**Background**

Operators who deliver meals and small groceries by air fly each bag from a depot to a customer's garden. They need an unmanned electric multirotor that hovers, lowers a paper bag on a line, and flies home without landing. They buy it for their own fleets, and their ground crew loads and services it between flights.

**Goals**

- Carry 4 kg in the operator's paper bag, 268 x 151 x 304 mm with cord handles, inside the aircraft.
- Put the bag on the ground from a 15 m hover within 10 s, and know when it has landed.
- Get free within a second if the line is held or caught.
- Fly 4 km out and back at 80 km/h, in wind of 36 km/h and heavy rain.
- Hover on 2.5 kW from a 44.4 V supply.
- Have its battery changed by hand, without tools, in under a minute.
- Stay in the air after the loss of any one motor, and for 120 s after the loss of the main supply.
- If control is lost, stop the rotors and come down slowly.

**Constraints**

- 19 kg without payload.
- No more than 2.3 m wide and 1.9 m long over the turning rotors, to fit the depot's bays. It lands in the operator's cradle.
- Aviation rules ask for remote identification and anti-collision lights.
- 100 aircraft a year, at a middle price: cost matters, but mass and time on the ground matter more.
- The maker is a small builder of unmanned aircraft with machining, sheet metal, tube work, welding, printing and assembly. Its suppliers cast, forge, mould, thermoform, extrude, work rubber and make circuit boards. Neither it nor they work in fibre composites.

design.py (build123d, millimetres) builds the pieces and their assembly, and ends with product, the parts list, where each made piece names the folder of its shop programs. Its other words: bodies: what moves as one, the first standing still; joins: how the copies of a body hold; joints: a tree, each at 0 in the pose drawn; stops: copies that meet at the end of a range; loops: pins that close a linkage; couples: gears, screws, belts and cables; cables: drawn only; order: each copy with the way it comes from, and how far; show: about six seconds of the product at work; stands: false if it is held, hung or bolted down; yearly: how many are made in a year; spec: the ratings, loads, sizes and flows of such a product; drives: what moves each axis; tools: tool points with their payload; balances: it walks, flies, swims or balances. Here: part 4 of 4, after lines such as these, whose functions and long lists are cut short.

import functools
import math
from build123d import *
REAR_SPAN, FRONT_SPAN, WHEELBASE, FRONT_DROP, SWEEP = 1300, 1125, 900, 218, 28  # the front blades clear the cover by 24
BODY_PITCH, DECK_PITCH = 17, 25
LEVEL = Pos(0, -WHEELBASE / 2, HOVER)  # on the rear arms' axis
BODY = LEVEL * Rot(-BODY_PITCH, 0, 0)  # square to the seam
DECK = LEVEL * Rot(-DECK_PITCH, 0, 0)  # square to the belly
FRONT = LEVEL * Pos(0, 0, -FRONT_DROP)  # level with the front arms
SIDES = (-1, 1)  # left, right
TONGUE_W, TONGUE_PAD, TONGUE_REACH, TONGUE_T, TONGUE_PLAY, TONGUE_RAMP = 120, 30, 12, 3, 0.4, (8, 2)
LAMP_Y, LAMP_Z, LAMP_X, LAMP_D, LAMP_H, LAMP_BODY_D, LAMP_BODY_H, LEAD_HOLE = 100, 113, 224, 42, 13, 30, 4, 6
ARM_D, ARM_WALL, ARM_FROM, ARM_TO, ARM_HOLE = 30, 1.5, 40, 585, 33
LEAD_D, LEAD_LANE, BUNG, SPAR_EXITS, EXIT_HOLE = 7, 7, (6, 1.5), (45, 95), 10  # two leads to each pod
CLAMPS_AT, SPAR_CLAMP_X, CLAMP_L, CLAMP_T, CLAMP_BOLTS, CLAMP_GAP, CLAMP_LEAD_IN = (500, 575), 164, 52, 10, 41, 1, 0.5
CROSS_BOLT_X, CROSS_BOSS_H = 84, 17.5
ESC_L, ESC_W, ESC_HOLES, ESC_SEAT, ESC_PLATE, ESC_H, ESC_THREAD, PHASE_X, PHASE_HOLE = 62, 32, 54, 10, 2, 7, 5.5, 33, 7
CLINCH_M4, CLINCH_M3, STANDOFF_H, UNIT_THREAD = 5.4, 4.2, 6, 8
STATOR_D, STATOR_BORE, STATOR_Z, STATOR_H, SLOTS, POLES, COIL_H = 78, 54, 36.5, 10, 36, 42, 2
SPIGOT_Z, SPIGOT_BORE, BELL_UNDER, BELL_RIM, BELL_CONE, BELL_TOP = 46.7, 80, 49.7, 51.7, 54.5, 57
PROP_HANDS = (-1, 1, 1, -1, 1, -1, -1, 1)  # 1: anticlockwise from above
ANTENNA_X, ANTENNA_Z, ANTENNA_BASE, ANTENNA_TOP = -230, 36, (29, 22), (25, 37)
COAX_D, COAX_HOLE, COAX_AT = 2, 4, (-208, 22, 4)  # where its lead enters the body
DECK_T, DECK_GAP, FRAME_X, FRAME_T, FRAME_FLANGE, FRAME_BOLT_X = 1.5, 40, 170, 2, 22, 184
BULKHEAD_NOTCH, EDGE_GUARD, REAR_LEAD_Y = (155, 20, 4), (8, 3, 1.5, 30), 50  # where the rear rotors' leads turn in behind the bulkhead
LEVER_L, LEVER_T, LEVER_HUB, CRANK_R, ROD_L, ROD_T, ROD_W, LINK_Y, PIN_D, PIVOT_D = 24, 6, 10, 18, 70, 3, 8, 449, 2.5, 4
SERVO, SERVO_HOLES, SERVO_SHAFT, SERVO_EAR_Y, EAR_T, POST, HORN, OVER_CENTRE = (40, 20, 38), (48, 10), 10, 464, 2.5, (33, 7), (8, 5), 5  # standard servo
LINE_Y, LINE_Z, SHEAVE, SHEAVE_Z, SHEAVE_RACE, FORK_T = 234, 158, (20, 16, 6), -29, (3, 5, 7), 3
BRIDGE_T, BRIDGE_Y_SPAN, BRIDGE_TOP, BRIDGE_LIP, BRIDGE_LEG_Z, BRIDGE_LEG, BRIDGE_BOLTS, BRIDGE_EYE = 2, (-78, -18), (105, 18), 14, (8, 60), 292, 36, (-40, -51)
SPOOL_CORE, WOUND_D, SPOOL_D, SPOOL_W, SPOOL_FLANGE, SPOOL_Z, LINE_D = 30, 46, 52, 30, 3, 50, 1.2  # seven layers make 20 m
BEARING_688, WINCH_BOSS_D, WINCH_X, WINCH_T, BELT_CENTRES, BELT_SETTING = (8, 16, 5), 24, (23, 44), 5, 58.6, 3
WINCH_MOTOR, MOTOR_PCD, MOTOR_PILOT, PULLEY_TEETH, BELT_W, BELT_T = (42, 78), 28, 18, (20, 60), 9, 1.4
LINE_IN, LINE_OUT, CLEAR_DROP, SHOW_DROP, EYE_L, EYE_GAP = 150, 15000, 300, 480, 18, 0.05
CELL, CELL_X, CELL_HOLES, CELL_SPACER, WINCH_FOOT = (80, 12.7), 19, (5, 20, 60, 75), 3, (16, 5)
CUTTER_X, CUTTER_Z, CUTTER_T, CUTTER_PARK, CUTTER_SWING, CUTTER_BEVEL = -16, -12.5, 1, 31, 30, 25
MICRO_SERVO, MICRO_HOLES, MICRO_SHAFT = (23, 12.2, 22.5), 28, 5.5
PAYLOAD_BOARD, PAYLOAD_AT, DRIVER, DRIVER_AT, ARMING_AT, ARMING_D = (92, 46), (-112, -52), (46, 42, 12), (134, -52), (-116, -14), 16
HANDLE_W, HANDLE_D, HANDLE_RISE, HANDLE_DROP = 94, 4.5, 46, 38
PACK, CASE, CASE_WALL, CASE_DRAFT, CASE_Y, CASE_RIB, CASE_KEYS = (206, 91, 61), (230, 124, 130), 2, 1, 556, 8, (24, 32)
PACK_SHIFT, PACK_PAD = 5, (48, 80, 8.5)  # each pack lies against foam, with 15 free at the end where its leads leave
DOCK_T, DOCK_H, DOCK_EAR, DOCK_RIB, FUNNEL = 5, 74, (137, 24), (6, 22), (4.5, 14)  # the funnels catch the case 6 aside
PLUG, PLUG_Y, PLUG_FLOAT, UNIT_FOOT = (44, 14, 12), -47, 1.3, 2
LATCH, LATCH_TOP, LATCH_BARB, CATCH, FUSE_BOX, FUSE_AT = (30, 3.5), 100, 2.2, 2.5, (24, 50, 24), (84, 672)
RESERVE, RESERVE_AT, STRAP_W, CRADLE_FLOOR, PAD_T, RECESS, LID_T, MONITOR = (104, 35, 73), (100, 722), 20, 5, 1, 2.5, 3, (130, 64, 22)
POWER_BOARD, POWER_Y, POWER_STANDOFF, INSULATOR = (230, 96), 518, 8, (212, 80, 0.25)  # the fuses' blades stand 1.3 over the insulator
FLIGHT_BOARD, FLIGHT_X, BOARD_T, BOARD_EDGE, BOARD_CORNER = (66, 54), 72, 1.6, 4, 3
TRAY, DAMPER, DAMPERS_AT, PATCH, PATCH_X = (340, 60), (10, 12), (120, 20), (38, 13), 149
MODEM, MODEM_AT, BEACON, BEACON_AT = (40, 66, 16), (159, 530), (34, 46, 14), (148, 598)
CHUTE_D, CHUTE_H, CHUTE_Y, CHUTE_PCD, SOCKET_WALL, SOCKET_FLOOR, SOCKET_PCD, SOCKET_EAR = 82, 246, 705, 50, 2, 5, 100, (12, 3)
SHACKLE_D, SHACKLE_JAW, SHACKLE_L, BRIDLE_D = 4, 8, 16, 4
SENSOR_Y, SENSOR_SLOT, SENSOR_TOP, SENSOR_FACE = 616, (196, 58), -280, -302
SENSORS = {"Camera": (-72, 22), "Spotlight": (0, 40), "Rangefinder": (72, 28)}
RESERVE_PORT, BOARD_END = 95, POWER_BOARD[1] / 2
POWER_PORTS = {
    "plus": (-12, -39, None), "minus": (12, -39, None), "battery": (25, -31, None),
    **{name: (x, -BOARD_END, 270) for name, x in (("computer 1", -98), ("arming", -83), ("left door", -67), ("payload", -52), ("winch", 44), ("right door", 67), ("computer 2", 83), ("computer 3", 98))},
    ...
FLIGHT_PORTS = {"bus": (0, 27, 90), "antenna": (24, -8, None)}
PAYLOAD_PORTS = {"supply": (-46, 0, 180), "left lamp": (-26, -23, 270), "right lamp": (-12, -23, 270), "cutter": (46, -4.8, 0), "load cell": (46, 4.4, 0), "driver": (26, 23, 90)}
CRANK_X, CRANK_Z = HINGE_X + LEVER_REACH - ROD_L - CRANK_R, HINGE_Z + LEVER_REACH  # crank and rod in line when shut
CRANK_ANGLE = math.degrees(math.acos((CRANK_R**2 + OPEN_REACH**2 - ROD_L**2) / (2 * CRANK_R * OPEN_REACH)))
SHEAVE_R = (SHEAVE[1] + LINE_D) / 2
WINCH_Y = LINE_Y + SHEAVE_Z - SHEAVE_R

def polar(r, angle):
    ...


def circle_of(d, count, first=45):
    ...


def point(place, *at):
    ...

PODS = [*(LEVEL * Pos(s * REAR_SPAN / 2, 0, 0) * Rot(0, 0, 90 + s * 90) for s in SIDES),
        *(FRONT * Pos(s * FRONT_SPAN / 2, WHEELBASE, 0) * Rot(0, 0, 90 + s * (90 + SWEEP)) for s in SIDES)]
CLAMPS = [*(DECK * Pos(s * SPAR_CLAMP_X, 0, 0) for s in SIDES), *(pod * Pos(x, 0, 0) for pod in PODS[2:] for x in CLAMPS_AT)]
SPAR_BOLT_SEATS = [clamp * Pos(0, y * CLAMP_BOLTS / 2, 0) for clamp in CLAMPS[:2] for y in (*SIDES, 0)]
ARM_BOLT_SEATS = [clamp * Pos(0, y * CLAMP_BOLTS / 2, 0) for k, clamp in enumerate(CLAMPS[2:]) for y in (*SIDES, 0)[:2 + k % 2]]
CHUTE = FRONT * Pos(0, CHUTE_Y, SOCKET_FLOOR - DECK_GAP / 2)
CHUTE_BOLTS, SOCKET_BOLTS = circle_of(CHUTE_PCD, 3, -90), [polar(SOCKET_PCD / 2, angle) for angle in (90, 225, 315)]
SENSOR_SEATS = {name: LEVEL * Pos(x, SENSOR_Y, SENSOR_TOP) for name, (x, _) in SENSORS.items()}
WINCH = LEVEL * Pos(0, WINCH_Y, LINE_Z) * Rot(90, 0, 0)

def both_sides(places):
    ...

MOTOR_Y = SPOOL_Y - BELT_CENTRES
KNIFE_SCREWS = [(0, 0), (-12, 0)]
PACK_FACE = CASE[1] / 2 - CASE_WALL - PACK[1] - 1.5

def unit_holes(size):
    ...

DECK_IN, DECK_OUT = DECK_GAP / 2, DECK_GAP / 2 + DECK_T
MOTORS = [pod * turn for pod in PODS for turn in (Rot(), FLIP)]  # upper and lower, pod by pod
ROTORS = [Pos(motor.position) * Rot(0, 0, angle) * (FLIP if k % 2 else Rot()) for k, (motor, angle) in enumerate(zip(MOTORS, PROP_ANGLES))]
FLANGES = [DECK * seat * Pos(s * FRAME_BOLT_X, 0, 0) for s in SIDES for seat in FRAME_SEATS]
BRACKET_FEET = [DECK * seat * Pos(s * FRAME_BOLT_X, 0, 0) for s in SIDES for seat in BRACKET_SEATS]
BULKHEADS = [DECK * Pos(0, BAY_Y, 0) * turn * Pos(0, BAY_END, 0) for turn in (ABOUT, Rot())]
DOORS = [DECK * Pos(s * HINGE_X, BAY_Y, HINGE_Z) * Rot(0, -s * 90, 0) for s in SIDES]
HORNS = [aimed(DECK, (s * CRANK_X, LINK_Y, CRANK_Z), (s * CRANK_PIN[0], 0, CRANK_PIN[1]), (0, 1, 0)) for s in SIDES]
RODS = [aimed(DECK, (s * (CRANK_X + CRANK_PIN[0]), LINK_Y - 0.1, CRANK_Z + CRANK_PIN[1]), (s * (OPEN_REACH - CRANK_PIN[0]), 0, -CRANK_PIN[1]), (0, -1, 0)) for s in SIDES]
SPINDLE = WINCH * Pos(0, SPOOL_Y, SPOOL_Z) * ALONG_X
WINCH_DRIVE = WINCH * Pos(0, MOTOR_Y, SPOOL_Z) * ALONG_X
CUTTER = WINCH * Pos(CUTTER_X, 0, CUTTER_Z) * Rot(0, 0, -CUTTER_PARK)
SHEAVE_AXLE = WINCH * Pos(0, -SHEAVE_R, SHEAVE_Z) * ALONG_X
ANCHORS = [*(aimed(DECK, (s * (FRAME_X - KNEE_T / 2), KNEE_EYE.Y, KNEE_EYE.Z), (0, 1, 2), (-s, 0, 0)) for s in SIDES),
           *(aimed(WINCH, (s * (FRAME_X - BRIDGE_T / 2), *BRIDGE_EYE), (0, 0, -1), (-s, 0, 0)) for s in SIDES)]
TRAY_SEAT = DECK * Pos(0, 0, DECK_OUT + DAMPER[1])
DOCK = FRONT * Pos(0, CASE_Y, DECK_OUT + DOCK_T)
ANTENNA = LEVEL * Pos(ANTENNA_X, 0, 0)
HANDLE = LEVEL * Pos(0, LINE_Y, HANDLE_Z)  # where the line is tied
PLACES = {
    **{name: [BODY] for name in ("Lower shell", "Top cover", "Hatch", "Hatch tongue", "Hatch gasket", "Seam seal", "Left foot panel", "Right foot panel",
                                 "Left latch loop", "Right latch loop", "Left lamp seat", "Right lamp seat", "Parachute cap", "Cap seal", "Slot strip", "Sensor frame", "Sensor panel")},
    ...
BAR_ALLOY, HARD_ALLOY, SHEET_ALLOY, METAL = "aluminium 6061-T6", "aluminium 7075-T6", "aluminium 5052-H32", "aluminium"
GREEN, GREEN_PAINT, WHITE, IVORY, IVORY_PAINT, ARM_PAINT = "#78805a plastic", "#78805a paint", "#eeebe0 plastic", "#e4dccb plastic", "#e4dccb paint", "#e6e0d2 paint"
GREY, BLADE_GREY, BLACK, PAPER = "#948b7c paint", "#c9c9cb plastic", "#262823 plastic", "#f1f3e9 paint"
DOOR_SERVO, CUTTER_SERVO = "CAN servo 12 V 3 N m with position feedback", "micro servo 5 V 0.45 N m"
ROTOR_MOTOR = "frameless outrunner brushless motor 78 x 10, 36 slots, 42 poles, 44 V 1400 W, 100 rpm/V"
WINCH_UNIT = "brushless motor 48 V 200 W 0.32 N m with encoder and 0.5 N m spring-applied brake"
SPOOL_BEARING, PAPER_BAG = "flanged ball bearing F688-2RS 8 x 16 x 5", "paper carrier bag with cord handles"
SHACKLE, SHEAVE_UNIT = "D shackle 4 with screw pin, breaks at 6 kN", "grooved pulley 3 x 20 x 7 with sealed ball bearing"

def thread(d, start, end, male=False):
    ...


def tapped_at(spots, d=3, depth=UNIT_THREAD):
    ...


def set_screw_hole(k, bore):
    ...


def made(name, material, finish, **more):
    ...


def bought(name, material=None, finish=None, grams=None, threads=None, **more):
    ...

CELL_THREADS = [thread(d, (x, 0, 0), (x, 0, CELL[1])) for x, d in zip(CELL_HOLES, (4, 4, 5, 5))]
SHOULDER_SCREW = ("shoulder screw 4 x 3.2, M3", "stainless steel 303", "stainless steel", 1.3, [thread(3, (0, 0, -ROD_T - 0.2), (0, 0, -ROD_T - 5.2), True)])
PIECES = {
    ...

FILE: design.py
    "Panel screw": bought("TAPPING 2.9x9.5"),
    **made("Parachute cap", "PA12", WHITE),
    **made("Left lamp seat", "PA12", WHITE),
    **made("Right lamp seat", "PA12", WHITE),
    "Lamp": bought("LED anti-collision light 12 V 3 W", "PC", "clear", 18),
    **made("Shell button", BAR_ALLOY, IVORY_PAINT),
    **made("Hatch button", BAR_ALLOY, IVORY_PAINT),
    "Button screw, nylon patch": bought("ultra-low head screw M3 x 5 with nylon patch", "stainless steel 304", "stainless steel", 0.4, [thread(3, (0, 0, 0), (0, 0, -5), True)]),
    "Left latch loop": bought("endless polyurethane cord 2.5, fitted at 20% stretch", "TPU", IVORY, 1),
    "Right latch loop": bought("endless polyurethane cord 2.5, fitted at 20% stretch", "TPU", IVORY, 1),
    **made("Rear left bracket", "PA12", BLACK),
    **made("Front left bracket", "PA12", BLACK),
    **made("Rear right bracket", "PA12", BLACK),
    **made("Front right bracket", "PA12", BLACK),
    "Bracket insert": bought("INSERT M3x4"),
    "Bracket screw, thread lock": bought("ISO7380 M4x8"),
    "Bracket nut": bought("CLINCH M4"),
    "Cover screw, nylon patch": bought("ISO7380 M3x8"),
    "Camera": bought("downward camera 5 V 1 W, sealed", "PC", BLACK, 15),
    "Spotlight": bought("LED spotlight 12 V 8 W, sealed", BAR_ALLOY, "clear", 45),
    "Rangefinder": bought("laser rangefinder 5 V 1 W, 40 m", "PC", BLACK, 20),
    "Arming plug": bought("arming plug with M16 panel socket 12 V 2 A", "PA6", "red plastic", 12, [thread(ARMING_D, (0, 0, 0), (0, 0, -12), True)]),
    "Arming nut": bought("panel nut M16 x 1, serrated", "PA6", BLACK, 0.5, [thread(ARMING_D, (0, 0, 0), (0, 0, 3))]),
    **made("Antenna bracket", "PA12", IVORY),
    "Helical antenna": bought("helical satellite antenna 3.3 V", "PC", IVORY, 25, tapped_at(both_sides([(10, 0)]))),
    "Antenna grommet": bought("cable sleeve grommet 2 x 4 x 5", "rubber EPDM", "black rubber", 0.1),
    "Antenna screw, nylon patch": bought("ISO4762 M3x16"),
    "Collar screw": bought("ISO4762 M3x20"),
    "Collar nut": bought("ISO10511 M3"),
    **made("Left side frame", SHEET_ALLOY, METAL),
    **made("Right side frame", SHEET_ALLOY, METAL),
    **made("Upper gusset", SHEET_ALLOY, METAL),
    **made("Lower gusset", SHEET_ALLOY, METAL),
    **made("Knee plate", BAR_ALLOY, METAL),
    "Knee rivet": bought("RIVET 4x5"),
    **made("Front upper deck", SHEET_ALLOY, METAL),
    **made("Front lower deck", SHEET_ALLOY, METAL),
    **made("Bulkhead", SHEET_ALLOY, METAL),
    "Bulkhead rivet": bought("RIVET 4x3.5"),
    "Edge guard": bought("EPDM angle strip 8 x 3 x 1.5, 30 long, self-adhesive", "rubber EPDM", "black rubber", 0.5),
    "Deck rivet": bought("RIVET 4x3.5"),
    "Deck nut": bought("CLINCH M4"),
    "Deck screw, thread lock": bought("ISO7380 M4x8"),
    "Cable tie": bought("cable tie 3.6 x 140", "PA6", BLACK, 0.5),
    "Shackle": bought(SHACKLE, "stainless steel 316", "stainless steel", 6, [thread(4, (0, 0, -SHACKLE_JAW / 2), (0, 0, -SHACKLE_JAW / 2 - SHACKLE_D))]),
    "Shackle pin, thread lock": bought(SHACKLE, "stainless steel 316", "stainless steel", 2.5, [thread(4, (0, 0, -SHACKLE_JAW / 2), (0, 0, -SHACKLE_JAW / 2 - SHACKLE_D), True)]),
    **made("Root clamp", BAR_ALLOY, METAL),
    "Clamp bolt, thread lock": bought("ISO4762 M4x45"),
    "Clamp nut": bought("CLINCH M4"),
    **made("Rear spar", BAR_ALLOY, ARM_PAINT),
    **made("Front arm", BAR_ALLOY, ARM_PAINT),
    "Arm seal": bought("rubber sleeve 29.2 x 2, cut on the slant", "rubber EPDM", IVORY, 1),
    "Arm bung": bought("split sealing insert 27 for two 7 mm cables", "rubber EPDM", "black rubber", 4),
    "Spar grommet": bought("split sleeve grommet 7 x 10 x 4", "rubber EPDM", "black rubber", 0.3),
    **made("Pod half", "aluminium A356", GREY),
    "Lug screw, thread lock": bought("ISO7380 M3x12"),
    "Sleeve screw": bought("ISO4762 M3x12"),
    "Sleeve nut": bought("ISO10511 M3"),
    "Cross bolt": bought("ISO4762 M3x45"),
    "Cross nut": bought("ISO10511 M3"),
    "Speed controller": bought("brushless speed controller 60 V 60 A, CAN, potted to IP67, with plug-in leads", BAR_ALLOY, BLACK, 45),
    "Controller screw, thread lock": bought("ISO4762 M3x6"),
    "Lead grommet": bought("cable grommet 5.5 x 7 x 2", "rubber EPDM", "black rubber", 0.2),
    **made("Motor base", BAR_ALLOY, GREY),
    "Motor screw, thread lock": bought("ISO4762 M4x10"),
    "Stator": bought(ROTOR_MOTOR, "copper", "copper", 135),
    "Motor bearing outer ring": bought("BEARING 6901"),
    "Motor bearing inner ring": bought("BEARING 6901"),
    **made("Motor bell", HARD_ALLOY, GREY),
    "Magnet ring": bought(ROTOR_MOTOR, "mild steel S235", GREY, 70),
    **made("Motor shaft", "stainless steel 303", "stainless steel"),
    "Motor shim": bought("shim ring 12 x 15 x 1", "stainless steel 304", "stainless steel", 0.5),
    "Bearing spacer": bought("ground spacer ring 12 x 15 x 4.7, graded in steps of 0.01 for preload", "bearing steel 100Cr6", "steel", 2.3),
    "Retaining washer": bought("ISO 7093 washer M5", "stainless steel 304", "stainless steel", 1.5),
    "Retaining screw, thread lock": bought("ISO7380 M5x10"),
    **made("Blade clamp", BAR_ALLOY, GREY),
    **made("Anticlockwise blade", "PA6-GF30", BLADE_GREY),
    **made("Clockwise blade", "PA6-GF30", BLADE_GREY),
    "Blade sleeve": bought("spacer sleeve 5.1 x 8 x 7", "stainless steel 303", "stainless steel", 1.65),
    "Blade washer": bought("DIN137 M8"),
    "Blade bolt": bought("ISO7380 M5x25"),
    "Blade nut": bought("ISO7040 M5"),
    "Hub screw, thread lock": bought("ISO4762 M3x28"),
    **made("Bay liner", "ABS", BLACK),
    **made("Bay guide", "ABS", BLACK),
    "Liner screw, nylon patch": bought("ISO7380 M3x6"),
    "Liner nut": bought("CLINCH M3"),
    **made("Rear sill", "PA12", GREEN),
    **made("Front sill", "PA12", GREEN),
    "Sill screw": bought("TAPPING 2.9x9.5"),
    "Hinge bush": bought("flanged polymer bush 6 x 7 x 10", "acetal (POM)", "grey plastic", 0.3),
    **made("Hinge bar", HARD_ALLOY, GREEN_PAINT),
    **made("Door leaf", SHEET_ALLOY, GREEN_PAINT),
    "Door screw, thread lock": bought("ISO7380 M3x8"),
    **made("Door lever", BAR_ALLOY, METAL),
    "Lever pin": bought("slotted spring pin ISO 8752 2.5 x 10", "spring steel", "blackened steel", 0.25),
    "Pushrod": bought("turnbuckle link M3 with 4 mm brass eyes and lock nuts, 66 to 74 between eyes", "brass C360", "brass", 7),
    "Crank pivot, thread lock": bought(*SHOULDER_SCREW),
    "Lever pivot, thread lock": bought(*SHOULDER_SCREW),
    "Door servo": bought(DOOR_SERVO, "PA6", BLACK, 68),
    "Door horn": bought(DOOR_SERVO, BAR_ALLOY, "red paint", 4, tapped_at([(CRANK_R, 0)], 3, 5)),
    "Servo screw": bought("TAPPING 2.9x9.5"),
    **made("Winch bridge", SHEET_ALLOY, METAL),
    "Bridge screw, thread lock": bought("ISO7380 M4x8"),
    "Bridge nut": bought("CLINCH M4"),
    **made("Cell spacer", SHEET_ALLOY, METAL),
    "Load cell": bought("beam load cell 20 kg, 1000 ohms", BAR_ALLOY, METAL, 30, CELL_THREADS),
    "Cell screw, thread lock": bought("ISO7380 M5x12"),
    **made("Winch frame", BAR_ALLOY, METAL),
    "Winch screw, thread lock": bought("ISO4762 M4x12"),
    "Spool bearing outer ring": bought(SPOOL_BEARING, "bearing steel 100Cr6", "steel", 3),
    "Spool bearing inner ring": bought(SPOOL_BEARING, "bearing steel 100Cr6", "steel", 1),
    **made("Spool shaft", "stainless steel 303", "stainless steel"),
    "Drive pin": bought("slotted spring pin ISO 8752 3 x 16", "spring steel", "blackened steel", 0.6),
    **made("Spool", "acetal (POM)", IVORY),
    "Spool nut": bought("self-locking knurled nut M6 with nylon insert", BAR_ALLOY, METAL, 9, [thread(6, (0, 0, 0), (0, 0, 13.8))]),
    "Wound line": bought("cellulose twine 1.2 mm x 20 m, breaks at 260 N", "fabric", PAPER, 19),
    "Spool pulley": bought("GT2 pulley, 60 teeth, bore 8", BAR_ALLOY, METAL, 40, set_screw_hole(1, BEARING_688[0])),
    "Winch motor": bought(WINCH_UNIT, BAR_ALLOY, BLACK, 343, tapped_at(circle_of(MOTOR_PCD, 4), 3, -7)),
    "Winch spindle": bought(WINCH_UNIT, "steel C45", "steel", 7),
    "Winch motor screw, thread lock": bought("ISO4762 M3x10"),
    "Motor pulley": bought("GT2 pulley, 20 teeth, bore 5", BAR_ALLOY, METAL, 7, set_screw_hole(0, 5)),
    "Pulley set screw, thread lock": bought("ISO4026 M4x6"),
    "Belt": bought("toothed belt GT2, 200 x 9", "rubber CR", "black rubber", 3),
    **made("Belt guard", "PA12", BLACK),
    "Guard screw": bought("TAPPING 2.9x9.5"),
    "Line eye": bought("thread guide M6 x 18 with ceramic liner", "stainless steel 304", "stainless steel", 3, [thread(6, (0, 0, 0), (0, 0, EYE_L), True)]),
    "Eye nut": bought("ISO4035 M6"),
    "Cutter servo": bought(CUTTER_SERVO, "PA6", BLACK, 16),
    "Cutter horn": bought(CUTTER_SERVO, BAR_ALLOY, "red paint", 2, tapped_at(KNIFE_SCREWS, 2, 4.5)),
    "Cutter servo screw, thread lock": bought("ISO4762 M2x8"),
    "Cutter servo nut": bought("ISO4032 M2"),
    **made("Cutter blade", "stainless steel 420", "stainless steel"),
    "Cutter screw, thread lock": bought("ISO4762 M2x4"),
    **made("Blade shield", "PA12", BLACK),
    "Shield screw": bought("TAPPING 2.9x9.5"),
    "Sheave": bought(SHEAVE_UNIT, "acetal (POM)", "grey plastic", 3),
    "Sheave inner ring": bought(SHEAVE_UNIT, "bearing steel 100Cr6", "steel", 0.7),
    "Sheave screw": bought("ISO4762 M3x20"),
    "Sheave nut": bought("ISO10511 M3"),
    "Winch driver": bought("brushless servo driver 60 V 15 A with brake output, CAN", BAR_ALLOY, BLACK, 40, tapped_at(unit_holes(DRIVER))),
    "Driver screw, thread lock": bought("ISO7380 M3x6"),
    **made("Payload board", "FR4", "green"),
    "Payload standoff": bought("STANDOFF M3x6"),
    "Payload board screw, thread lock": bought("ISO7380 M3x6"),
    "Bag": bought(PAPER_BAG, "card", PAPER, 55, prop=True),
    "Bag handle": bought(PAPER_BAG, "card", IVORY, 3, prop=True),
    **made("Power board", "FR4", "green"),
    "Power standoff": bought("STANDOFF M3x8"),
    "Insulator": bought("flame-retardant insulating film 212 x 80 x 0.25, self-adhesive", "PC", BLACK, 5),
    "Power board screw, thread lock": bought("ISO7380 M3x6"),
    **made("Battery dock", "PA12", BLACK),
    "Dock screw, thread lock": bought("ISO7380 M4x8"),
    "Dock nut": bought("CLINCH M4"),
    "Dock plug": bought("finger-proof blind-mate battery plug 60 V 150 A, floating 1.2 in its flange, with pre-charge resistor and two signal pins", "PA6-GF30", BLACK, 38),
    "Plug screw": bought("TAPPING 2.9x9.5"),
    **made("Battery case", "PC-ABS V0", BLACK),
    "Battery socket": bought("finger-proof blind-mate battery socket 60 V 150 A with two signal contacts", "PA6-GF30", BLACK, 30),
    "Battery pack": bought("lithium polymer battery 6S 22.2 V 22 Ah 25C with thermistor", "PVC", "blue plastic", 2500),
    "Pack pad": bought("foam pad 48 x 80 x 8.5, self-adhesive", "foam", BLACK, 2),
    "Battery monitor": bought("12S battery protection board 150 A with fuse, shunt, cell and thermistor inputs, CAN", "FR4", "green", 110),
    **made("Battery lid", "PA12", BLACK),

    "Lid screw": bought("TAPPING 2.9x9.5"),
    **made("Reserve cradle", "PA12", BLACK),
    "Cradle screw, thread lock": bought("ISO7380 M3x8"),
    "Cradle nut": bought("CLINCH M3"),
    "Cradle pad": bought("anti-slip pad 104 x 35 x 1, self-adhesive", "silicone", "black rubber", 4),
    "Reserve pack": bought("lithium polymer battery 10S 37 V 2.2 Ah 75C with protection, balancer, thermistor and switch input", "PVC", "blue plastic", 560),
    "Reserve strap": bought("hook-and-loop strap 20 x 270", "fabric", BLACK, 5),
    "Modem": bought("cellular modem 5 V 3 W with built-in antenna", "ABS", "grey plastic", 40),
    "Beacon": bought("remote identification beacon 5 V 0.5 W", "ABS", "grey plastic", 18),
    "Crash detector": bought("parachute trigger unit 5 V 0.5 W with its own cell and sounder", "ABS", "orange plastic", 30),
    "Reserve fuse": bought("fuse holder with lid and 70 A 58 V fuse", "PA6", BLACK, 22),
    "Unit screw, nylon patch": bought("ISO7380 M3x6"),
    "Unit nut": bought("CLINCH M3"),
    "Parachute": bought("spring-launched parachute for 30 kg, 82 x 246, 5 V release", "PA6", BLACK, 720, tapped_at(CHUTE_BOLTS, 4)),
    "Parachute screw, thread lock": bought("ISO7380 M4x8"),
    **made("Parachute socket", "PA12", BLACK),
    "Socket screw, thread lock": bought("ISO7380 M3x8"),
    "Socket nut": bought("CLINCH M3"),
    "Damper": bought("soft silicone bobbin mount 10 x 12, 1 N/mm, M3 both ends", "silicone", "black rubber", 2, tapped_at([(0, 0)], 3, DAMPER[1])),
    "Damper foot screw, thread lock": bought("ISO7380 M3x6"),
    "Tray screw, thread lock": bought("ISO7380 M3x6"),
    **made("Avionics tray", SHEET_ALLOY, METAL),
    **made("Flight computer", "FR4", "green"),
    "Flight standoff": bought("STANDOFF M3x6"),
    "Flight board screw, thread lock": bought("ISO7380 M3x6"),
    "Patch antenna": bought("patch satellite antenna 3.3 V", "ABS", BLACK, 25, tapped_at([(0, -10), (0, 10)])),
    "Patch screw, nylon patch": bought("ISO7380 M3x6"),
}


# ---------------------------------------------------------------- Bodies, joins and joints

POD_NAMES, SIDE_NAMES = ("rear left", "rear right", "front left", "front right"), ("left", "right")
ROTOR_NAMES = [f"{pod} {level} rotor" for pod in POD_NAMES for level in ("upper", "lower")]
SPAR, FRONT_ARMS = "Rear spar-1", ("Front arm-1", "Front arm-2")
SIDE_FRAMES = ("Left side frame-1", "Right side frame-1")
SHELL_BRACKETS = ("Rear left bracket", "Front left bracket", "Rear right bracket", "Front right bracket")
ROTOR_PARTS = ("Motor bell", "Magnet ring", "Motor shaft", "Motor shim", "Bearing spacer", "Retaining washer", "Retaining screw, thread lock",
               "Motor bearing inner ring", "Blade clamp", "Blade sleeve", "Blade washer", "Blade bolt", "Blade nut", "Hub screw, thread lock")


def share(name, k=0, of=1):
    """The copies of a piece that belong to the k-th of several like units."""
    count = len(PLACES[name]) // of
    return [f"{name}-{k * count + n + 1}" for n in range(count)]


def shares(names, k=0, of=1):
    return [copy for name in names for copy in share(name, k, of)]


def blades(k):
    hand = PROP_HANDS[k]
    return share("Anticlockwise blade" if hand > 0 else "Clockwise blade", PROP_HANDS[:k].count(hand), PROP_HANDS.count(hand))


def joined(how, name, others):
    """Joins the copies of a piece, in equal shares, to other copies."""
    return [[copy, other, how] for k, other in enumerate(others) for copy in share(name, k, len(others))]


def at(place, *spot):
    return [round(v, 4) for v in point(place, *(spot or (0, 0, 0)))]


def way(place, *direction):
    return [round(v, 6) for v in (point(place, *(direction or (0, 0, 1))) - place.position).normalized()]


def hinge(name, place, axis=(0, 0, 1), on="frame", **more):
    return {"name": name, "type": "hinge", "on": on, "moves": name, "at": at(place), "axis": way(place, *axis), **more}


BODIES = {
    "frame": [],
    **{name: shares(ROTOR_PARTS, k, len(ROTORS)) + blades(k) for k, name in enumerate(ROTOR_NAMES)},
    **{f"{side} {part}": shares(names, k, 2) for k, side in enumerate(SIDE_NAMES) for part, names in (
        ("door", ("Hinge bar", "Door leaf", "Door screw, thread lock", "Door lever", "Lever pin", "Lever pivot, thread lock")), ("crank", ("Door horn", "Crank pivot, thread lock")), ("pushrod", ("Pushrod",)))},
    "spool": shares(("Spool shaft", "Drive pin", "Spool", "Wound line", "Spool nut", "Spool pulley", "Spool bearing inner ring")) + ["Pulley set screw, thread lock-1"],
    "winch motor": ["Winch spindle-1", "Motor pulley-1", "Pulley set screw, thread lock-2"],
    "sheave": ["Sheave-1"],
    **{f"shackle {k + 1}": shares(("Shackle", "Shackle pin, thread lock"), k, len(ANCHORS)) for k in range(len(ANCHORS))},
    "cutter": shares(("Cutter horn", "Cutter blade", "Cutter screw, thread lock")),
    "bag": shares(("Bag", "Bag handle")),
}

JOINS = [
    *([f"{name}-1", "Lower shell-1", "glue"] for name in ("Left foot panel", "Right foot panel", "Sensor frame", "Seam seal", "Rear sill", "Front sill", *SHELL_BRACKETS)),
    *([f"{name}-1", "Top cover-1", "glue"] for name in ("Left lamp seat", "Right lamp seat", "Hatch gasket", "Slot strip")),
    *([f"{name}-1", "Sensor panel-1", "glue"] for name in SENSORS),
    *([f"{side} latch loop-1", f"{button}-{k}", how] for k, side in ((1, "Left"), (2, "Right")) for button, how in (("Shell button", "tie"), ("Hatch button", "linked"))),  # hooked over both
    *joined("glue", "Lamp", ("Left lamp seat-1", "Right lamp seat-1")),
    ["Hatch tongue-1", "Hatch-1", "glue"],
    ["Parachute cap-1", "Parachute-1", "glue"],
    ["Cap seal-1", "Parachute cap-1", "glue"],
    ["Insulator-1", "Front lower deck-1", "glue"],
    *joined("glue", "Edge guard", ["Bulkhead-1"]),
    *joined("glue", "Bay guide", ["Bay liner-1"]),
    *joined("glue", "Pack pad", ["Battery case-1"]),
    *([f"Root clamp-{k}", f"Lower gusset-{k}", "glue"] for k in (1, 2)),
    ["Antenna grommet-1", "Left foot panel-1", "glue"],
    *joined("glue", "Arm seal", ("Left foot panel-1", "Right foot panel-1", "Lower shell-1", "Lower shell-1")),
    *joined("press", "Arm bung", FRONT_ARMS),
    *joined("press", "Spar grommet", [SPAR]),
    *joined("tie", "Cable tie", SIDE_FRAMES),
    ["Wound line-1", "Spool-1", "tie"],
    ["Antenna bracket-1", SPAR, "clamp"],
    *joined("press", "Bracket insert", shares(SHELL_BRACKETS)),  # melted in
    *joined("press", "Bracket nut", SIDE_FRAMES),
    *joined("press", "Deck nut", SIDE_FRAMES),
    *([nut, sheet, "press"] for nut, sheet in zip(share("Clamp nut"), 3 * ["Lower gusset-1"] + 3 * ["Lower gusset-2"] + len(ARM_BOLT_SEATS) * ["Front lower deck-1"])),
    *joined("press", "Liner nut", share("Bulkhead")),
    *joined("press", "Hinge bush", ("Rear sill-1", "Front sill-1")),
    *joined("press", "Lever pin", share("Hinge bar")),
    *(join for name, sheet in (("Power standoff", "Front lower deck"), ("Dock nut", "Front upper deck"), ("Cradle nut", "Front upper deck"), ("Unit nut", "Front upper deck"),
                               ("Socket nut", "Front upper deck"), ("Bridge nut", "Winch bridge"),
                               ("Payload standoff", "Winch bridge"), ("Flight standoff", "Avionics tray"), ("Drive pin", "Spool shaft"), ("Spool bearing outer ring", "Winch frame"))
      for join in joined("press", name, share(sheet))),
    *joined("press", "Motor bearing inner ring", share("Motor shaft")),  # a j5 fit
    *joined("press", "Motor bearing outer ring", share("Motor base")),  # with retaining compound for 180 C, since the light press alone lets go at 54 C
    *joined("press", "Motor shaft", share("Motor bell")),
    *joined("glue", "Stator", share("Motor base")),
    *joined("glue", "Magnet ring", share("Motor bell")),
    *([f"{name}-1", "Battery case-1", "glue"] for name in ("Battery socket", "Battery pack")),
    *([copy, "Battery pack-1", "glue"] for copy in ("Battery pack-2", "Battery monitor-1")),
    ["Battery case-1", "Battery dock-1", "snap"],
    *joined("glue", "Cradle pad", share("Reserve cradle")),
    *joined("tie", "Reserve strap", share("Reserve cradle")),  # shut by hook and loop
]

LINE_PER_DEGREE = math.pi * (WOUND_D - LINE_D) / 360  # on the outer layer; 30% less on the core
FALL = WINCH * Pos(0, -SHEAVE_R, SHEAVE_Z - SHEAVE_R)  # where the line leaves the sheave
BAG_CLEAR = {"spool": CLEAR_DROP / LINE_PER_DEGREE}

JOINTS = [
    *(hinge(name, Pos(rotor.position) * Pos(0, 0, -BELL_TOP if k % 2 else BELL_TOP), (0, 0, PROP_HANDS[k])) for k, (name, rotor) in enumerate(zip(ROTOR_NAMES, ROTORS))),
    *(joint for s, side, horn, link, door in zip(SIDES, SIDE_NAMES, HORNS, RODS, DOORS) for joint in (
        hinge(f"{side} crank", horn, (0, 0, s), range=[0, CRANK_ANGLE + OVER_CENTRE], after=BAG_CLEAR),
        hinge(f"{side} pushrod", link, on=f"{side} crank"),
        hinge(f"{side} door", door, (0, s, 0)))),
    hinge("spool", SPINDLE, (0, 0, -1), range=[-LINE_IN / LINE_PER_DEGREE, LINE_OUT / LINE_PER_DEGREE]),
    hinge("winch motor", WINCH_DRIVE * Pos(0, 0, WINCH_X[1]), (0, 0, -1)),
    hinge("sheave", SHEAVE_AXLE, (0, 0, -1)),  # an idler, which the line turns
    *(hinge(f"shackle {k}", anchor, slack=True) for k, anchor in enumerate(ANCHORS, 1)),
    {"name": "line", "type": "cord", "on": "frame", "moves": "bag", "at": at(FALL), "axis": [0, 0, -1], "range": [-LINE_IN, LINE_OUT]},
    hinge("cutter", CUTTER, range=[0, CUTTER_SWING]),
]

# The rotors turn at up to 3800 rpm. The line runs at 4 m/s off the full spool, where 4 kg ask 0.9 N m.
# The brake slips at 67 to 88 N on the line and the motor stalls at 135 N, under the 155 N at which the knot parts.
# The cutter pushes with 28 N at its peak.
DRIVES = [
    *({"joint": name, "by": [f"Stator-{k}", f"Magnet ring-{k}"], "rated": 1.8, "peak": 3.5, "speed": 22800} for k, name in enumerate(ROTOR_NAMES, 1)),
    *({"joint": f"{side} crank", "by": [f"Door servo-{k}", f"Door horn-{k}"], "rated": 1.5, "peak": 3, "speed": 300} for k, side in enumerate(SIDE_NAMES, 1)),
    {"joint": "spool", "by": ["Winch motor-1", "Winch spindle-1"], "rated": 0.93, "peak": 2.3, "speed": 11400, "brake": True},
    {"joint": "cutter", "by": ["Cutter servo-1", "Cutter horn-1"], "rated": 0.2, "peak": 0.45, "speed": 500},
]

# ---------------------------------------------------------------- Cables
# 44.4 V: main battery (two 6S 22 Ah packs behind their protection board, 150 A fuse), by the dock plug and two flat braids to the power board.
#   The protection board reads every cell and both thermistors, and reports them and the current over CAN.
#   Reserve: two 10S 2.2 Ah packs, each behind a 70 A fuse and an ideal diode, which take over under 41 V. Their leads are thin-wall ETFE wire, two of 10 AWG (3.2 each). The power board keeps them charged,
#   and they are on only while the arming plug is in: with plug and main battery out, nothing is live.
#   Hover takes 67 to 88 A, and eight motors at rated torque 112 A. One motor peaks at 37 A; the flight computers hold the sum under 150 A.
#   Each rotor: its own 40 A fuse and XT60 on the power board, and a 60 A controller. Its lead is a laced bundle of thin-wall ETFE wire: two of 12 AWG
#   (2.6 each), and three of 26 AWG for CAN and enable. It plugs into the controller with 3.5 mm bullets. Three phase leads of 14 AWG (2.2 each) pass the grommet.
#   Winch: 10 A fuse, XT30, 15 A driver; one loom from the driver to the motor's phases, encoder and brake.
# 12 V, 5 A drive rail, on only while the rotors are enabled: door servos (2 A each at stall), payload board (0.6 A with both lamps, 1.2 A while it cuts).
# 12 V, 5 A accessory rail: spotlight (0.7 A), and 5 V, 3 A for modems, beacon, parachute trigger, camera and rangefinder (1.8 A). Each socket has its own fuse.
# 5 V, 0.6 A three times, one for each flight computer, each straight from the 44.4 V.
# 5 V, 1 A on the payload board for the cutter servo, and 3.3 V for the load cell. The flight computers feed their antennas with 3.3 V.
# Three CAN buses at 500 kbit/s, each to all three computers: upper rotors, lower rotors (both ended in the rear controllers), and accessories,
# Stop circuit: fed by any one of the computers' supplies, through the arming plug and the parachute trigger. It enables each controller through its own
#   resistor, and the drive rail; without that, doors and cutter are dead, the winch's driver is off and its brake is on.
# Except at the main battery, each cable holds all the cores of its unit; its plugs and its slack are left out

def lead(d, finish, *legs):
    """A cable along straight runs, bent to 3.1 diameters' radius at each corner. A leg is a frame and corners in it."""
    spots = [point(frame, *spot) for frame, *some in legs for spot in some]
    runs = [(b - a).normalized() for a, b in zip(spots, spots[1:])]
    through = [(spots[0], runs[0])]
    for corner, before, after in zip(spots[1:], runs, runs[1:]):
        cut = 3.1 * d * math.tan(math.radians(before.get_angle(after)) / 2)
        through += [(corner - before * cut, before), (corner + after * cut, after)]
    through.append((spots[-1], runs[-1]))
    return {"d": d, "finish": finish, "through": [["frame", [round(v, 2) for v in spot], [round(v, 4) for v in run]] for spot, run in through]}


def port(board, ports, name, run, high=2.0):
    """The first leg of a cable: its plug on a board, and a corner straight ahead."""
    x, y, heading = ports[name]
    dx, dy, dz = (0, 0, run) if heading is None else (*polar(run, heading), 0)
    return [PLACES[board[0]][board[1]], (x, y, BOARD_T + high), (x + dx, y + dy, BOARD_T + high + dz)]


power = functools.partial(port, ("Power board", 0), POWER_PORTS)
payload = functools.partial(port, ("Payload board", 0), PAYLOAD_PORTS)
POWER, SIGNAL = "red rubber", "black rubber"
RESERVE_LEAD_X, RESERVE_TOP, LOOM_Z = FUSE_AT[0] - 4, DECK_OUT + CRADLE_FLOOR + PAD_T + RESERVE[2], STANDOFF_H - BRIDGE_T + BOARD_T + 2
RESERVE_LEAD_Z = RESERVE_TOP + 3.5 * LEAD_D
PACK_END, BRAID_Z = PACK[0] / 2 - PACK_SHIFT, POWER_STANDOFF - DECK_OUT + BOARD_T + 5


def along_arm(k, y, level):
    """Beside the pod's cross bolt to the lower (-1) or upper (1) controller."""
    return [PODS[k], (CROSS_BOLT_X + 30, y, 0), (ARM_FROM, y, 0), (ESC_W / 2, y, level * (ESC_SEAT - ESC_PLATE - ESC_H / 2))]


def rotor_leads(k):
    s, side = SIDES[k], SIDE_NAMES[k]
    in_spar = ([(SPAR_EXITS[0], -9, 0), (85, -4, -7), (125, 1, -8.5), (SPAR_CLAMP_X - 8, 6.5, -3.5)], [(SPAR_EXITS[1], -LEAD_LANE, 0), (135, -6.5, 3), (SPAR_CLAMP_X + 30, -6.5, 3)])
    for n, (lane, level) in enumerate(zip(SIDES, ("lower", "upper"))):
        x, y = 177.5 + 8.5 * n, REAR_LEAD_Y - 8.5 * n
        yield lead(LEAD_D, POWER, power(f"rear {side} {level}", 36 + 9 * n, 4), [FRONT, (s * (151 + 9 * n), 480, -2)],
                   [DECK, (s * (151 + 9 * n), 486 + 4 * n, 30), (s * x, 454 + 4 * n, 30), (s * x, y, 30), (s * 130, y, 30), (s * SPAR_EXITS[n], y, y * math.tan(math.radians(DECK_PITCH)))],
                   [LEVEL, *((s * u, v, w) for u, v, w in in_spar[n])], along_arm(k, s * lane * LEAD_LANE, lane))
        x = abs(POWER_PORTS[f"front {side} {level}"][0])
        reach = (FRONT_SPAN / 2 - x) / polar(1, SWEEP)[0] - lane * LEAD_LANE * math.tan(math.radians(SWEEP))
        yield lead(LEAD_D, POWER, power(f"front {side} {level}", 12, 4), [PODS[2 + k], (reach, -s * lane * LEAD_LANE, 0)], along_arm(2 + k, -s * lane * LEAD_LANE, lane))


def rearward(s, x):
    """From the power board's rear edge up over the rotors' leads, and on to a side frame."""
    return [DECK, (s * (x - 52), x + 302, 41), (s * x, x + 278, 38)]


def up_leg(s, x, y, z):
    """From a side frame up behind the bridge's leg."""
    foot = (WINCH_Y - z - 38 * math.sin(math.radians(DECK_PITCH))) / math.cos(math.radians(DECK_PITCH))
    return [DECK, (s * x, foot, 38)], [WINCH, (s * x, y, z)]


def bridle(s, k, *stowed):
    """An aramid leg from the launcher's mouth to a shackle. It lies in tear-away loops beside the hatch's opening, which it leaves by; the loops are left out"""
    return lead(BRIDLE_D, "yellow paint", [CHUTE, (*polar(CHUTE_D / 2, s * (4 + 8 * k) - 90), CHUTE_H - 10)], [LEVEL, *((s * x, y, z) for x, y, z in stowed)],
                [ANCHORS[2 * (1 - k) + (s > 0)], (SHACKLE_L + 30, 0, 0), (SHACKLE_L + SHACKLE_JAW / 2 + 2, 0, 0)])


CABLES = [
    {"d": LINE_D, "finish": PAPER, "through": [*(["frame", at(WINCH, 0, 0, z), [0, 1, 0]] for z in (SPOOL_Z, CUTTER_Z, SHEAVE_Z)), ["frame", at(FALL), [0, 0, -1]],
                                               ["bag", at(HANDLE, 0, 0, HANDLE_D / 2), [0, 0, -1]]]},
    *(cable for k in (0, 1) for cable in rotor_leads(k)),
    *(lead(5, SIGNAL, [motor, (ESC_W / 2, 0, ESC_H / 2), (PHASE_X, 0, ESC_H / 2), (PHASE_X, 0, STATOR_Z - COIL_H)]) for motor in MOTORS),
    *(lead(3, finish, [DOCK, (x, PLUG_Y, -DOCK_T - 8)], [FRONT, (x, CASE_Y + PLUG_Y, BRAID_Z), (x, POWER_Y + y, BRAID_Z)])  # sleeved flat braids of 35 mm2, with lugs
      for (x, y, _), finish in ((POWER_PORTS["plus"], POWER), (POWER_PORTS["minus"], SIGNAL))),
    lead(2, SIGNAL, power("battery", 6.5), [FRONT, (PLUG[0] / 2 - 1, CASE_Y + PLUG_Y, BRAID_Z + 3.5)], [DOCK, (PLUG[0] / 2 - 1, PLUG_Y, -DOCK_T - 8)]),
    *(lead(d, finish, [DOCK, *((s * x, PACK_FACE + y, CASE[2] / 2 + s * z) for x, y in ((PACK_END + d / 2, 60), (PACK_END + 7, 25), (PACK_END + 7, -14), (MONITOR[0] / 2, -14)))])
      for s in SIDES for d, finish, z in ((6, POWER, 27), (6, SIGNAL, 19), (3, "white rubber", 11))),  # each pack: plus, minus, and cell taps with thermistor
    lead(2, SIGNAL, [DOCK, (0, PLUG_Y, (CASE[2] - MONITOR[1]) / 2), (0, PLUG_Y, CASE_WALL + PLUG[2] + 6)]),
    *(lead(8, finish, [DOCK, (s * 12, PLUG_Y, (CASE[2] - MONITOR[1]) / 2), (s * 12, PLUG_Y, CASE_WALL + PLUG[2] + 6)]) for s, finish in zip(SIDES, (POWER, SIGNAL))),
    *(lead(LEAD_D, POWER, power(f"reserve {side}", 36, 4), [FRONT, (s * RESERVE_PORT, 633, 40), (s * (FUSE_AT[0] + 7), FUSE_AT[1] - FUSE_BOX[1] / 2, 40)]) for s, side in zip(SIDES, SIDE_NAMES)),
    *(lead(LEAD_D, POWER, [FRONT, *((s * RESERVE_LEAD_X, y, z) for y, z in ((FUSE_AT[1], DECK_OUT + FUSE_BOX[2]), (FUSE_AT[1], RESERVE_LEAD_Z), (RESERVE_AT[1], RESERVE_LEAD_Z), (RESERVE_AT[1], RESERVE_TOP)))]) for s in SIDES),
    *(bridle(s, 0, (14, 648, 24), (120, 636, 30), (162, 590, 30), (166, 460, 84), (166, 330, 112)) for s in SIDES),
    *(bridle(s, 1, (20, 648, 14), (140, 634, 8), (160, 580, -50)) for s in SIDES),
    *(lead(3, SIGNAL, power(f"{side} door", 1)[:2], [DECK, (s * POWER_PORTS["right door"][0], SERVO_EAR_Y + SERVO[2] - 9, CRANK_Z)]) for s, side in zip(SIDES, SIDE_NAMES)),
    *(lead(4, SIGNAL, power(f"computer {k + 1}", 20), rearward(s, x), [DECK, (s * x, y, 38), (s * 120, y, 42)],
           port(("Flight computer", k), FLIGHT_PORTS, "bus", y - FLIGHT_BOARD[1] / 2)[:1] + port(("Flight computer", k), FLIGHT_PORTS, "bus", y - FLIGHT_BOARD[1] / 2)[:0:-1])
      for k, (s, x, y) in enumerate(((-1, 187, 45), (1, 182, 51), (1, 187, 45)))),
    lead(5, SIGNAL, power("payload", 20), rearward(-1, 176), *up_leg(-1, 176, PAYLOAD_AT[1], LOOM_Z), payload("supply", 1)[:2]),
    lead(3, SIGNAL, power("arming", 20), rearward(-1, 182), *up_leg(-1, 182, -38, 3.5), [WINCH, (ARMING_AT[0] - 10, ARMING_AT[1], 3.5)]),
    lead(5, POWER, power("winch", 20, 3), rearward(1, 176), *up_leg(1, 176, DRIVER_AT[1], DRIVER[2] / 2), [WINCH, (DRIVER_AT[0] + DRIVER[0] / 2, DRIVER_AT[1], DRIVER[2] / 2)]),
    lead(6, SIGNAL, [WINCH, (DRIVER_AT[0], DRIVER_AT[1] - DRIVER[1] / 2, DRIVER[2] / 2), (DRIVER_AT[0], -92, DRIVER[2] / 2), (60, -92, DRIVER[2] / 2), (0, MOTOR_Y, DRIVER[2] / 2),
                     (0, MOTOR_Y, SPOOL_Z - WINCH_MOTOR[0] / 2)]),
    lead(2.5, SIGNAL, payload("driver", 9), [WINCH, (-50, -20, LOOM_Z), (0, -36, LOOM_Z), (DRIVER_AT[0] - DRIVER[0] / 2, -36, LOOM_Z)]),
    lead(2, SIGNAL, payload("load cell", 8), [WINCH, (-35, -47.6, 12), (88, -47.6, 12), (88, -CELL[1] / 2, 12)]),
    lead(2, SIGNAL, payload("cutter", 8), [WINCH, (-30, -56.8, 3), (-30, -MICRO_SHAFT, 3), (CUTTER_X - MICRO_SERVO[1] / 2, -MICRO_SHAFT, 3)]),
    lead(2.5, SIGNAL, payload("left lamp", 14), [WINCH, (-170, -83, LOOM_Z)], [BODY, (-170, LAMP_Y, LAMP_Z), (LAMP_BODY_H - LAMP_X, LAMP_Y, LAMP_Z)]),
    lead(2.5, SIGNAL, payload("right lamp", 11), [WINCH, (-80, -86, -2), (170, -86, -2)], [BODY, (170, LAMP_Y, LAMP_Z), (LAMP_X - LAMP_BODY_H, LAMP_Y, LAMP_Z)]),
    *(lead(3, SIGNAL, power(name, 16), [FRONT, (POWER_PORTS[name][0], 596, -34), (SENSORS[name][0], SENSOR_Y, -34)], [SENSOR_SEATS[name], (0, 0, 8)]) for name in SENSORS),
    *(lead(3, SIGNAL, power(name, 17, 4), [FRONT, (s * x, y, 9), (s * x, y, DECK_OUT)])
      for name, s, (x, y) in (("left modem", -1, MODEM_AT), ("right modem", 1, MODEM_AT), ("beacon", -1, BEACON_AT), ("trigger", 1, BEACON_AT))),
    lead(3, SIGNAL, [FRONT, (BEACON_AT[0], BEACON_AT[1] + BEACON[1] / 2, 30), (BEACON_AT[0], 640, 30)], [CHUTE, (*polar(CHUTE_D / 2, -54), 100)]),
    *(lead(2, SIGNAL, port(("Flight computer", 2 * k), FLIGHT_PORTS, "antenna", 15), [TRAY_SEAT, (s * PATCH_X, 0, 24.6), (s * PATCH_X, 0, DECK_T + PATCH[1])]) for k, s in enumerate(SIDES)),
    lead(2, SIGNAL, port(("Flight computer", 1), FLIGHT_PORTS, "antenna", 21), [DECK, (-180, 21, 62), (-196, 21, 36)], [BODY, (-196, *COAX_AT[1:])],
         [ANTENNA, (0, 22.2, -2.6), (0, 22.2, ANTENNA_Z - 8), (0, 0, ANTENNA_Z - 8), (0, 0, ANTENNA_Z)]),
]


# ---------------------------------------------------------------- Order of assembly

def put(name, k=0, of=1, travel=30, along=(0, 0, 1), only=None):
    """Steps that bring a share of a piece's copies in along one of their own axes."""
    steps = {}
    for copy in share(name, k, of) if only is None else [share(name)[n] for n in only]:
        steps.setdefault(tuple(way(PLACES[name][int(copy.rsplit("-")[-1]) - 1], *along)), []).append(copy)
    return [{"put": copies, "from": list(direction), "travel": travel} for direction, copies in steps.items()]


def bring(copies, frame, *moves):
    """One step along moves in a frame, listed from the copies' place outward."""
    return [{"put": copies, "path": [[round(v, 4) for v in point(frame, *move) - frame.position] for move in moves]}]


def first(name, k=0):
    return [{"put": [f"{name}-{k + 1}"]}]


def laid(copies, how):
    return [{"put": [copy], "in_place": how} for copy in copies]


def built(name, frame, moves, *steps):
    """A group that is built aside, and then brought in."""
    return [{"group": name, "steps": [step for some in steps for step in some]}, *(bring([f"@{name}"], frame, *moves) if moves else [{"put": [f"@{name}"]}])]


DOWN = (0, 0, -1)


def pod_half_steps(k):
    motor, n = MOTORS[k], len(MOTORS)
    rings = list(zip(share("Motor bearing outer ring", k, n), share("Motor bearing inner ring", k, n)))
    rotor = built(f"rotor {k + 1}", motor, [(0, 0, 40)], first("Motor bell", k), put("Motor shaft", k, n, 50), put("Magnet ring", k, n, along=DOWN), put("Motor shim", k, n, along=DOWN))
    whole = built(f"motor {k + 1}", motor, [(0, 0, 30)], first("Motor base", k), bring(list(rings[0]), motor, (0, 0, -20)), put("Bearing spacer", k, n, along=DOWN),
                  bring(list(rings[1]), motor, (0, 0, 20)), put("Stator", k, n), rotor, put("Retaining washer", k, n), put("Retaining screw, thread lock", k, n))
    return built(f"pod half {k + 1}", motor, [(0, 0, 40)], first("Pod half", k), put("Lead grommet", k, n, 10), whole, put("Motor screw, thread lock", k, n, 50),
                 put("Speed controller", k, n, along=DOWN), put("Controller screw, thread lock", k, n))


def pod_steps(k):
    return [*pod_half_steps(2 * k), *pod_half_steps(2 * k + 1),
            *(step for name in ("Lug screw, thread lock", "Sleeve screw", "Sleeve nut", "Cross bolt", "Cross nut") for step in put(name, k, len(PODS), 60))]


def arm_steps():
    """The tubes go in through the shell's seals, the spar over the open lower halves of its clamps; then the other halves are laid round them."""
    antenna = built("antenna", ANTENNA, [(-420, 0, 0)], first("Antenna bracket"), put("Helical antenna"), put("Antenna screw, nylon patch", travel=18))
    steps = built("spar", LEVEL, [(-900, 0, 0)], [{"put": [SPAR]}], antenna, put("Collar screw"), put("Collar nut"), pod_steps(0)) + put("Spar grommet", travel=10) + pod_steps(1)
    for k, side in enumerate(SIDE_NAMES):
        steps += built(f"front {side} arm", PODS[2 + k], [(-260, 0, 0)], first("Front arm", k), put("Arm bung", k, 2), pod_steps(2 + k))
    for k, (clamp, x) in enumerate(zip(CLAMPS[2:], 2 * CLAMPS_AT), 3):
        steps += bring([f"Root clamp-{k}"], clamp, (ARM_TO + 10 - x, 0, 0), (0, 0, 60))
    return steps + put("Root clamp", 1, 2)


def propeller_steps(k):
    rotor, n = ROTORS[k], len(ROTORS)
    on_sleeves = [bring(share("Blade washer", k, n), rotor, (0, 0, 20)), bring(blades(k), rotor, (0, 0, 20))]
    return built(f"propeller {k + 1}", rotor, [(0, 0, 30)], first("Blade clamp", 2 * k), put("Blade sleeve", k, n), *on_sleeves[::-SIDES[k % 2]], put("Blade clamp", 2 * k + 1, 2 * n),
                 put("Blade bolt", k, n), put("Blade nut", k, n)) + put("Hub screw, thread lock", k, n)


def side_frame_steps(k):
    nuts = [step for copy, place in zip(shares(("Deck nut", "Bracket nut"), k, 2), FLANGES[5 * k:5 * k + 5] + BRACKET_FEET[2 * k:2 * k + 2])
            for step in bring([copy], place, (0, 0, -5), (SIDES[k] * 30, 0, 0))]
    return built(f"{SIDE_NAMES[k]} side", FRONT, [(0, 0, 40)], [{"put": [SIDE_FRAMES[k]]}], nuts, put("Knee plate", k, 2, along=(0, 0, -SIDES[k])), put("Knee rivet", k, 2))


def linkage_steps(k):
    servo = [{"put": [f"Door servo-{k + 1}", f"Door horn-{k + 1}"]}]
    return built(f"{SIDE_NAMES[k]} linkage", DECK, [(0, LEVER_T + 1.3, 0), (0, 0, 60)], servo, put("Pushrod", k, 2), put("Crank pivot, thread lock", k, 2),
                 bring([f"Door lever-{k + 1}"], DECK, (0, 20, 0)), put("Lever pivot, thread lock", k, 2)) + put("Servo screw", k, 2) + put("Lever pin", k, 2, 15, DOWN)


SPOOL_RINGS = list(zip(share("Spool bearing outer ring"), share("Spool bearing inner ring")))
ORDER = [
    *built("front floor", FRONT, [], first("Front lower deck"), put("Clamp nut", only=range(len(SPAR_BOLT_SEATS), len(PLACES["Clamp nut"]))), put("Power standoff"), put("Insulator")),
    *side_frame_steps(0), *side_frame_steps(1),
    *(step for k in (0, 1) for step in built(f"lower gusset {k + 1}", DECK, [(0, 0, -30)], first("Lower gusset", k), put("Clamp nut", only=range(3 * k, 3 * k + 3)),
                                             put("Root clamp", along=DOWN, only=[k]))),
    *put("Deck rivet"),
    *(step for k in (0, 1) for step in built(f"bulkhead {k + 1}", BULKHEADS[k], [(0, -60, 0)], first("Bulkhead", k), put("Liner nut", k, 2))),
    *put("Bulkhead rivet"), *put("Edge guard", travel=10, along=(0, 1, 0)),
    *built("liner", DECK, [(0, 0, 120)], first("Bay liner"), put("Bay guide", along=(-1, 0, 0))), *put("Liner screw, nylon patch"),
    *built("doors", DECK, [(0, 0, -60)],
           built("front sill", DECK, [], first("Front sill"), put("Hinge bush", 1, 2, along=DOWN)),
           *(built(f"{side} door", DECK, [(0, -40, 0)], first("Hinge bar", k), put("Door leaf", k, 2, along=DOWN), put("Door screw, thread lock", k, 2)) for k, side in enumerate(SIDE_NAMES)),
           built("rear sill", DECK, [(0, -30, 0)], first("Rear sill"), put("Hinge bush", 0, 2, along=DOWN)), linkage_steps(0), linkage_steps(1)),
    *put("Sill screw"),

    *built("winch", LEVEL, [(0, 0, 260)], first("Winch bridge"),
           *(put(name) for name in ("Bridge nut", "Payload standoff", "Payload board", "Payload board screw, thread lock", "Winch driver", "Driver screw, thread lock", "Arming plug", "Arming nut")),
           built("eye", WINCH, [(0, 0, 30)], first("Line eye"), put("Eye nut", 0, 2)), put("Eye nut", 1, 2),
           bring(["Cutter servo-1", "Cutter horn-1"], WINCH, (0, 0, -30)),
           put("Cutter servo screw, thread lock"), put("Cutter servo nut"), put("Cutter blade", along=DOWN), put("Cutter screw, thread lock"),
           built("fork", WINCH, [(0, 0, -30)], first("Blade shield"), bring(["Sheave-1", "Sheave inner ring-1"], WINCH, (0, -40, 0)), put("Sheave screw"), put("Sheave nut")), put("Shield screw"),
           *(put(name) for name in ("Cell spacer", "Load cell", "Cell screw, thread lock", "Winch frame")), put("Winch screw, thread lock", travel=60),
           bring(list(SPOOL_RINGS[0]), WINCH, (-20, 0, 0)), bring(list(SPOOL_RINGS[1]), WINCH, (20, 0, 0)),
           built("spindle", WINCH, [(-60, 0, 0)], first("Spool shaft"), put("Drive pin")),
           bring(["Winch motor-1", "Winch spindle-1"], WINCH, (-40, 0, 0)), put("Winch motor screw, thread lock"),
           put("Spool pulley"), put("Motor pulley"), put("Pulley set screw, thread lock", travel=15), laid(["Belt-1"], "wound"),
           bring(["Belt guard-1"], WINCH, (25, 0, 0), (0, 0, 80)), put("Guard screw"),
           built("reel", WINCH, [(-60, 0, 0)], first("Spool"), laid(["Wound line-1"], "wound")), put("Spool nut")),
    *put("Bridge screw, thread lock"),
    *built("belly", DECK, [(0, 0, -320)], first("Lower shell"),
           *(bring([f"{side} foot panel-1"], BODY, (-s * 40, 25, 40)) for s, side in zip(SIDES, ("Left", "Right"))),
           bring(["Sensor frame-1"], BODY, (0, 0, 60)), put("Arm seal", travel=20, along=(-1, 0, 0)), put("Antenna grommet", travel=10, along=DOWN),
           put("Shell button"), put("Button screw, nylon patch", 0, 2), laid(["Seam seal-1"], "wound")),
    *(step for k, name in enumerate(SHELL_BRACKETS) for step in built(name.lower(), DECK, [(-SIDES[k // 2] * 4, 0, 0), (0, 0, 120)], first(name), put("Bracket insert", k, 4))),
    *put("Bracket screw, thread lock"),
    *arm_steps(),
    *(step for k in (0, 1) for step in built(f"upper gusset {k + 1}", DECK, [(0, 0, 30)], first("Upper gusset", k), put("Damper", k, 2), put("Damper foot screw, thread lock", k, 2))),
    *built("front top", FRONT, [(0, 0, 40)], first("Front upper deck"), *(put(name) for name in ("Dock nut", "Cradle nut", "Unit nut", "Socket nut"))),
    *put("Clamp bolt, thread lock", travel=50), *put("Deck screw, thread lock"),
    *put("Shackle", along=(1, 0, 0)), *put("Shackle pin, thread lock", travel=20),
    *(step for name in ("Modem", "Beacon", "Crash detector", "Reserve fuse", "Unit screw, nylon patch") for step in put(name)),
    *built("launcher", CHUTE, [(0, 0, 60)], first("Parachute socket"), put("Parachute", travel=60), put("Parachute screw, thread lock")), *put("Socket screw, thread lock"),
    *bring(["Power board-1"], FRONT, (0, 0, 60), (0, 30, 0), (0, 0, 260)), *put("Power board screw, thread lock", travel=150), *laid(share("Cable tie"), "threaded"),
    *built("sensors", LEVEL, [(0, 0, -50)], first("Sensor panel"), *(put(name, travel=40) for name in SENSORS)), *put("Panel screw"),
    *built("dock", DOCK, [(0, 0, 40)], first("Battery dock"), put("Dock plug", along=DOWN), put("Plug screw")), *put("Dock screw, thread lock"),
    *put("Reserve cradle"), *put("Cradle screw, thread lock"), *put("Cradle pad"), *put("Reserve pack"), *laid(share("Reserve strap"), "threaded"),
    *built("avionics", DECK, [(0, 0, 40)], first("Avionics tray"), *(put(name) for name in ("Flight standoff", "Flight computer", "Flight board screw, thread lock", "Patch antenna", "Patch screw, nylon patch"))),
    *put("Tray screw, thread lock"),
    *built("cover", BODY, [(0, 0, 300)], first("Top cover"), *(put(f"{side} lamp seat", along=(s, 0, 0)) for s, side in zip(SIDES, ("Left", "Right"))),
           put("Lamp"), put("Slot strip", along=DOWN), laid(["Hatch gasket-1"], "wound")),
    *put("Cover screw, nylon patch"), *built("cap", CHUTE, [(0, 0, 100)], first("Parachute cap"), laid(["Cap seal-1"], "wound")),
    *(step for k in range(len(ROTORS)) for step in propeller_steps(k)),
    *built("battery", DOCK, [(0, 0, 400)], first("Battery case"), put("Battery socket", travel=140), put("Pack pad"), put("Battery pack", 0, 2, 140), put("Battery pack", 1, 2, 80),
           bring(["Battery monitor-1"], DOCK, (0, 0, 120)), put("Battery lid"), put("Lid screw")),
    *bring(shares(("Bag", "Bag handle")), LEVEL, (0, 0, -300)),
    *built("hatch", BODY, [(0, -TONGUE_REACH - 2, 2), (0, -40, 120)], first("Hatch"), put("Hatch tongue", along=DOWN), put("Hatch button"), put("Button screw, nylon patch", 1, 2)),
    *laid(["Left latch loop-1", "Right latch loop-1"], "tied"),  # stretched over their buttons
]


def flying(turns, **moves):
    return {"move": {**{name: 360 * turns for name in ROTOR_NAMES}, **moves}, "steady": True}


product = {
    "name": "Coaxial eight-rotor delivery aircraft",
    "yearly": 100,
    "balances": True,
    "stands": False,  # it hangs on its rotors; without legs, it lands in a cradle
    "pieces": PIECES,
    "bodies": BODIES,
    "joins": JOINS,
    "joints": JOINTS,
    "stops": [{"joint": f"{side} crank", "at": CRANK_ANGLE + OVER_CENTRE, "between": [f"Door horn-{k}", "Front sill-1"]} for k, side in enumerate(SIDE_NAMES, 1)],
    "loops": [{"between": [f"{side} pushrod", f"{side} door"], "at": at(link, ROD_L, 0, 0), "axis": way(link)} for side, link in zip(SIDE_NAMES, RODS)],
    "couples": [{"follows": "winch motor", "drive": "spool", "between": ["Motor pulley-1", "Spool pulley-1"], "belt": "Belt-1"},
                {"follows": "line", "drive": "spool", "ratio": LINE_PER_DEGREE, "drum": "Wound line-1"}],
    "drives": DRIVES,
    "tools": [{"on": "Bag handle-1", "at": at(HANDLE), "payload_kg": 4}],
    "cables": CABLES,
    "order": ORDER,
    "show": [{**flying(3), "seconds": 1},
             {**flying(9, spool=SHOW_DROP / LINE_PER_DEGREE), "seconds": 2},
             {**flying(11, cutter=CUTTER_SWING), "seconds": 0.6},
             {**flying(13, cutter=0), "seconds": 0.6},
             {**flying(18, **{f"{side} crank": CRANK_ANGLE + OVER_CENTRE for side in SIDE_NAMES}), "seconds": 1.6}],
    "spec": {"grams": 19000, "volts": 44.4, "watts": 2500},
}
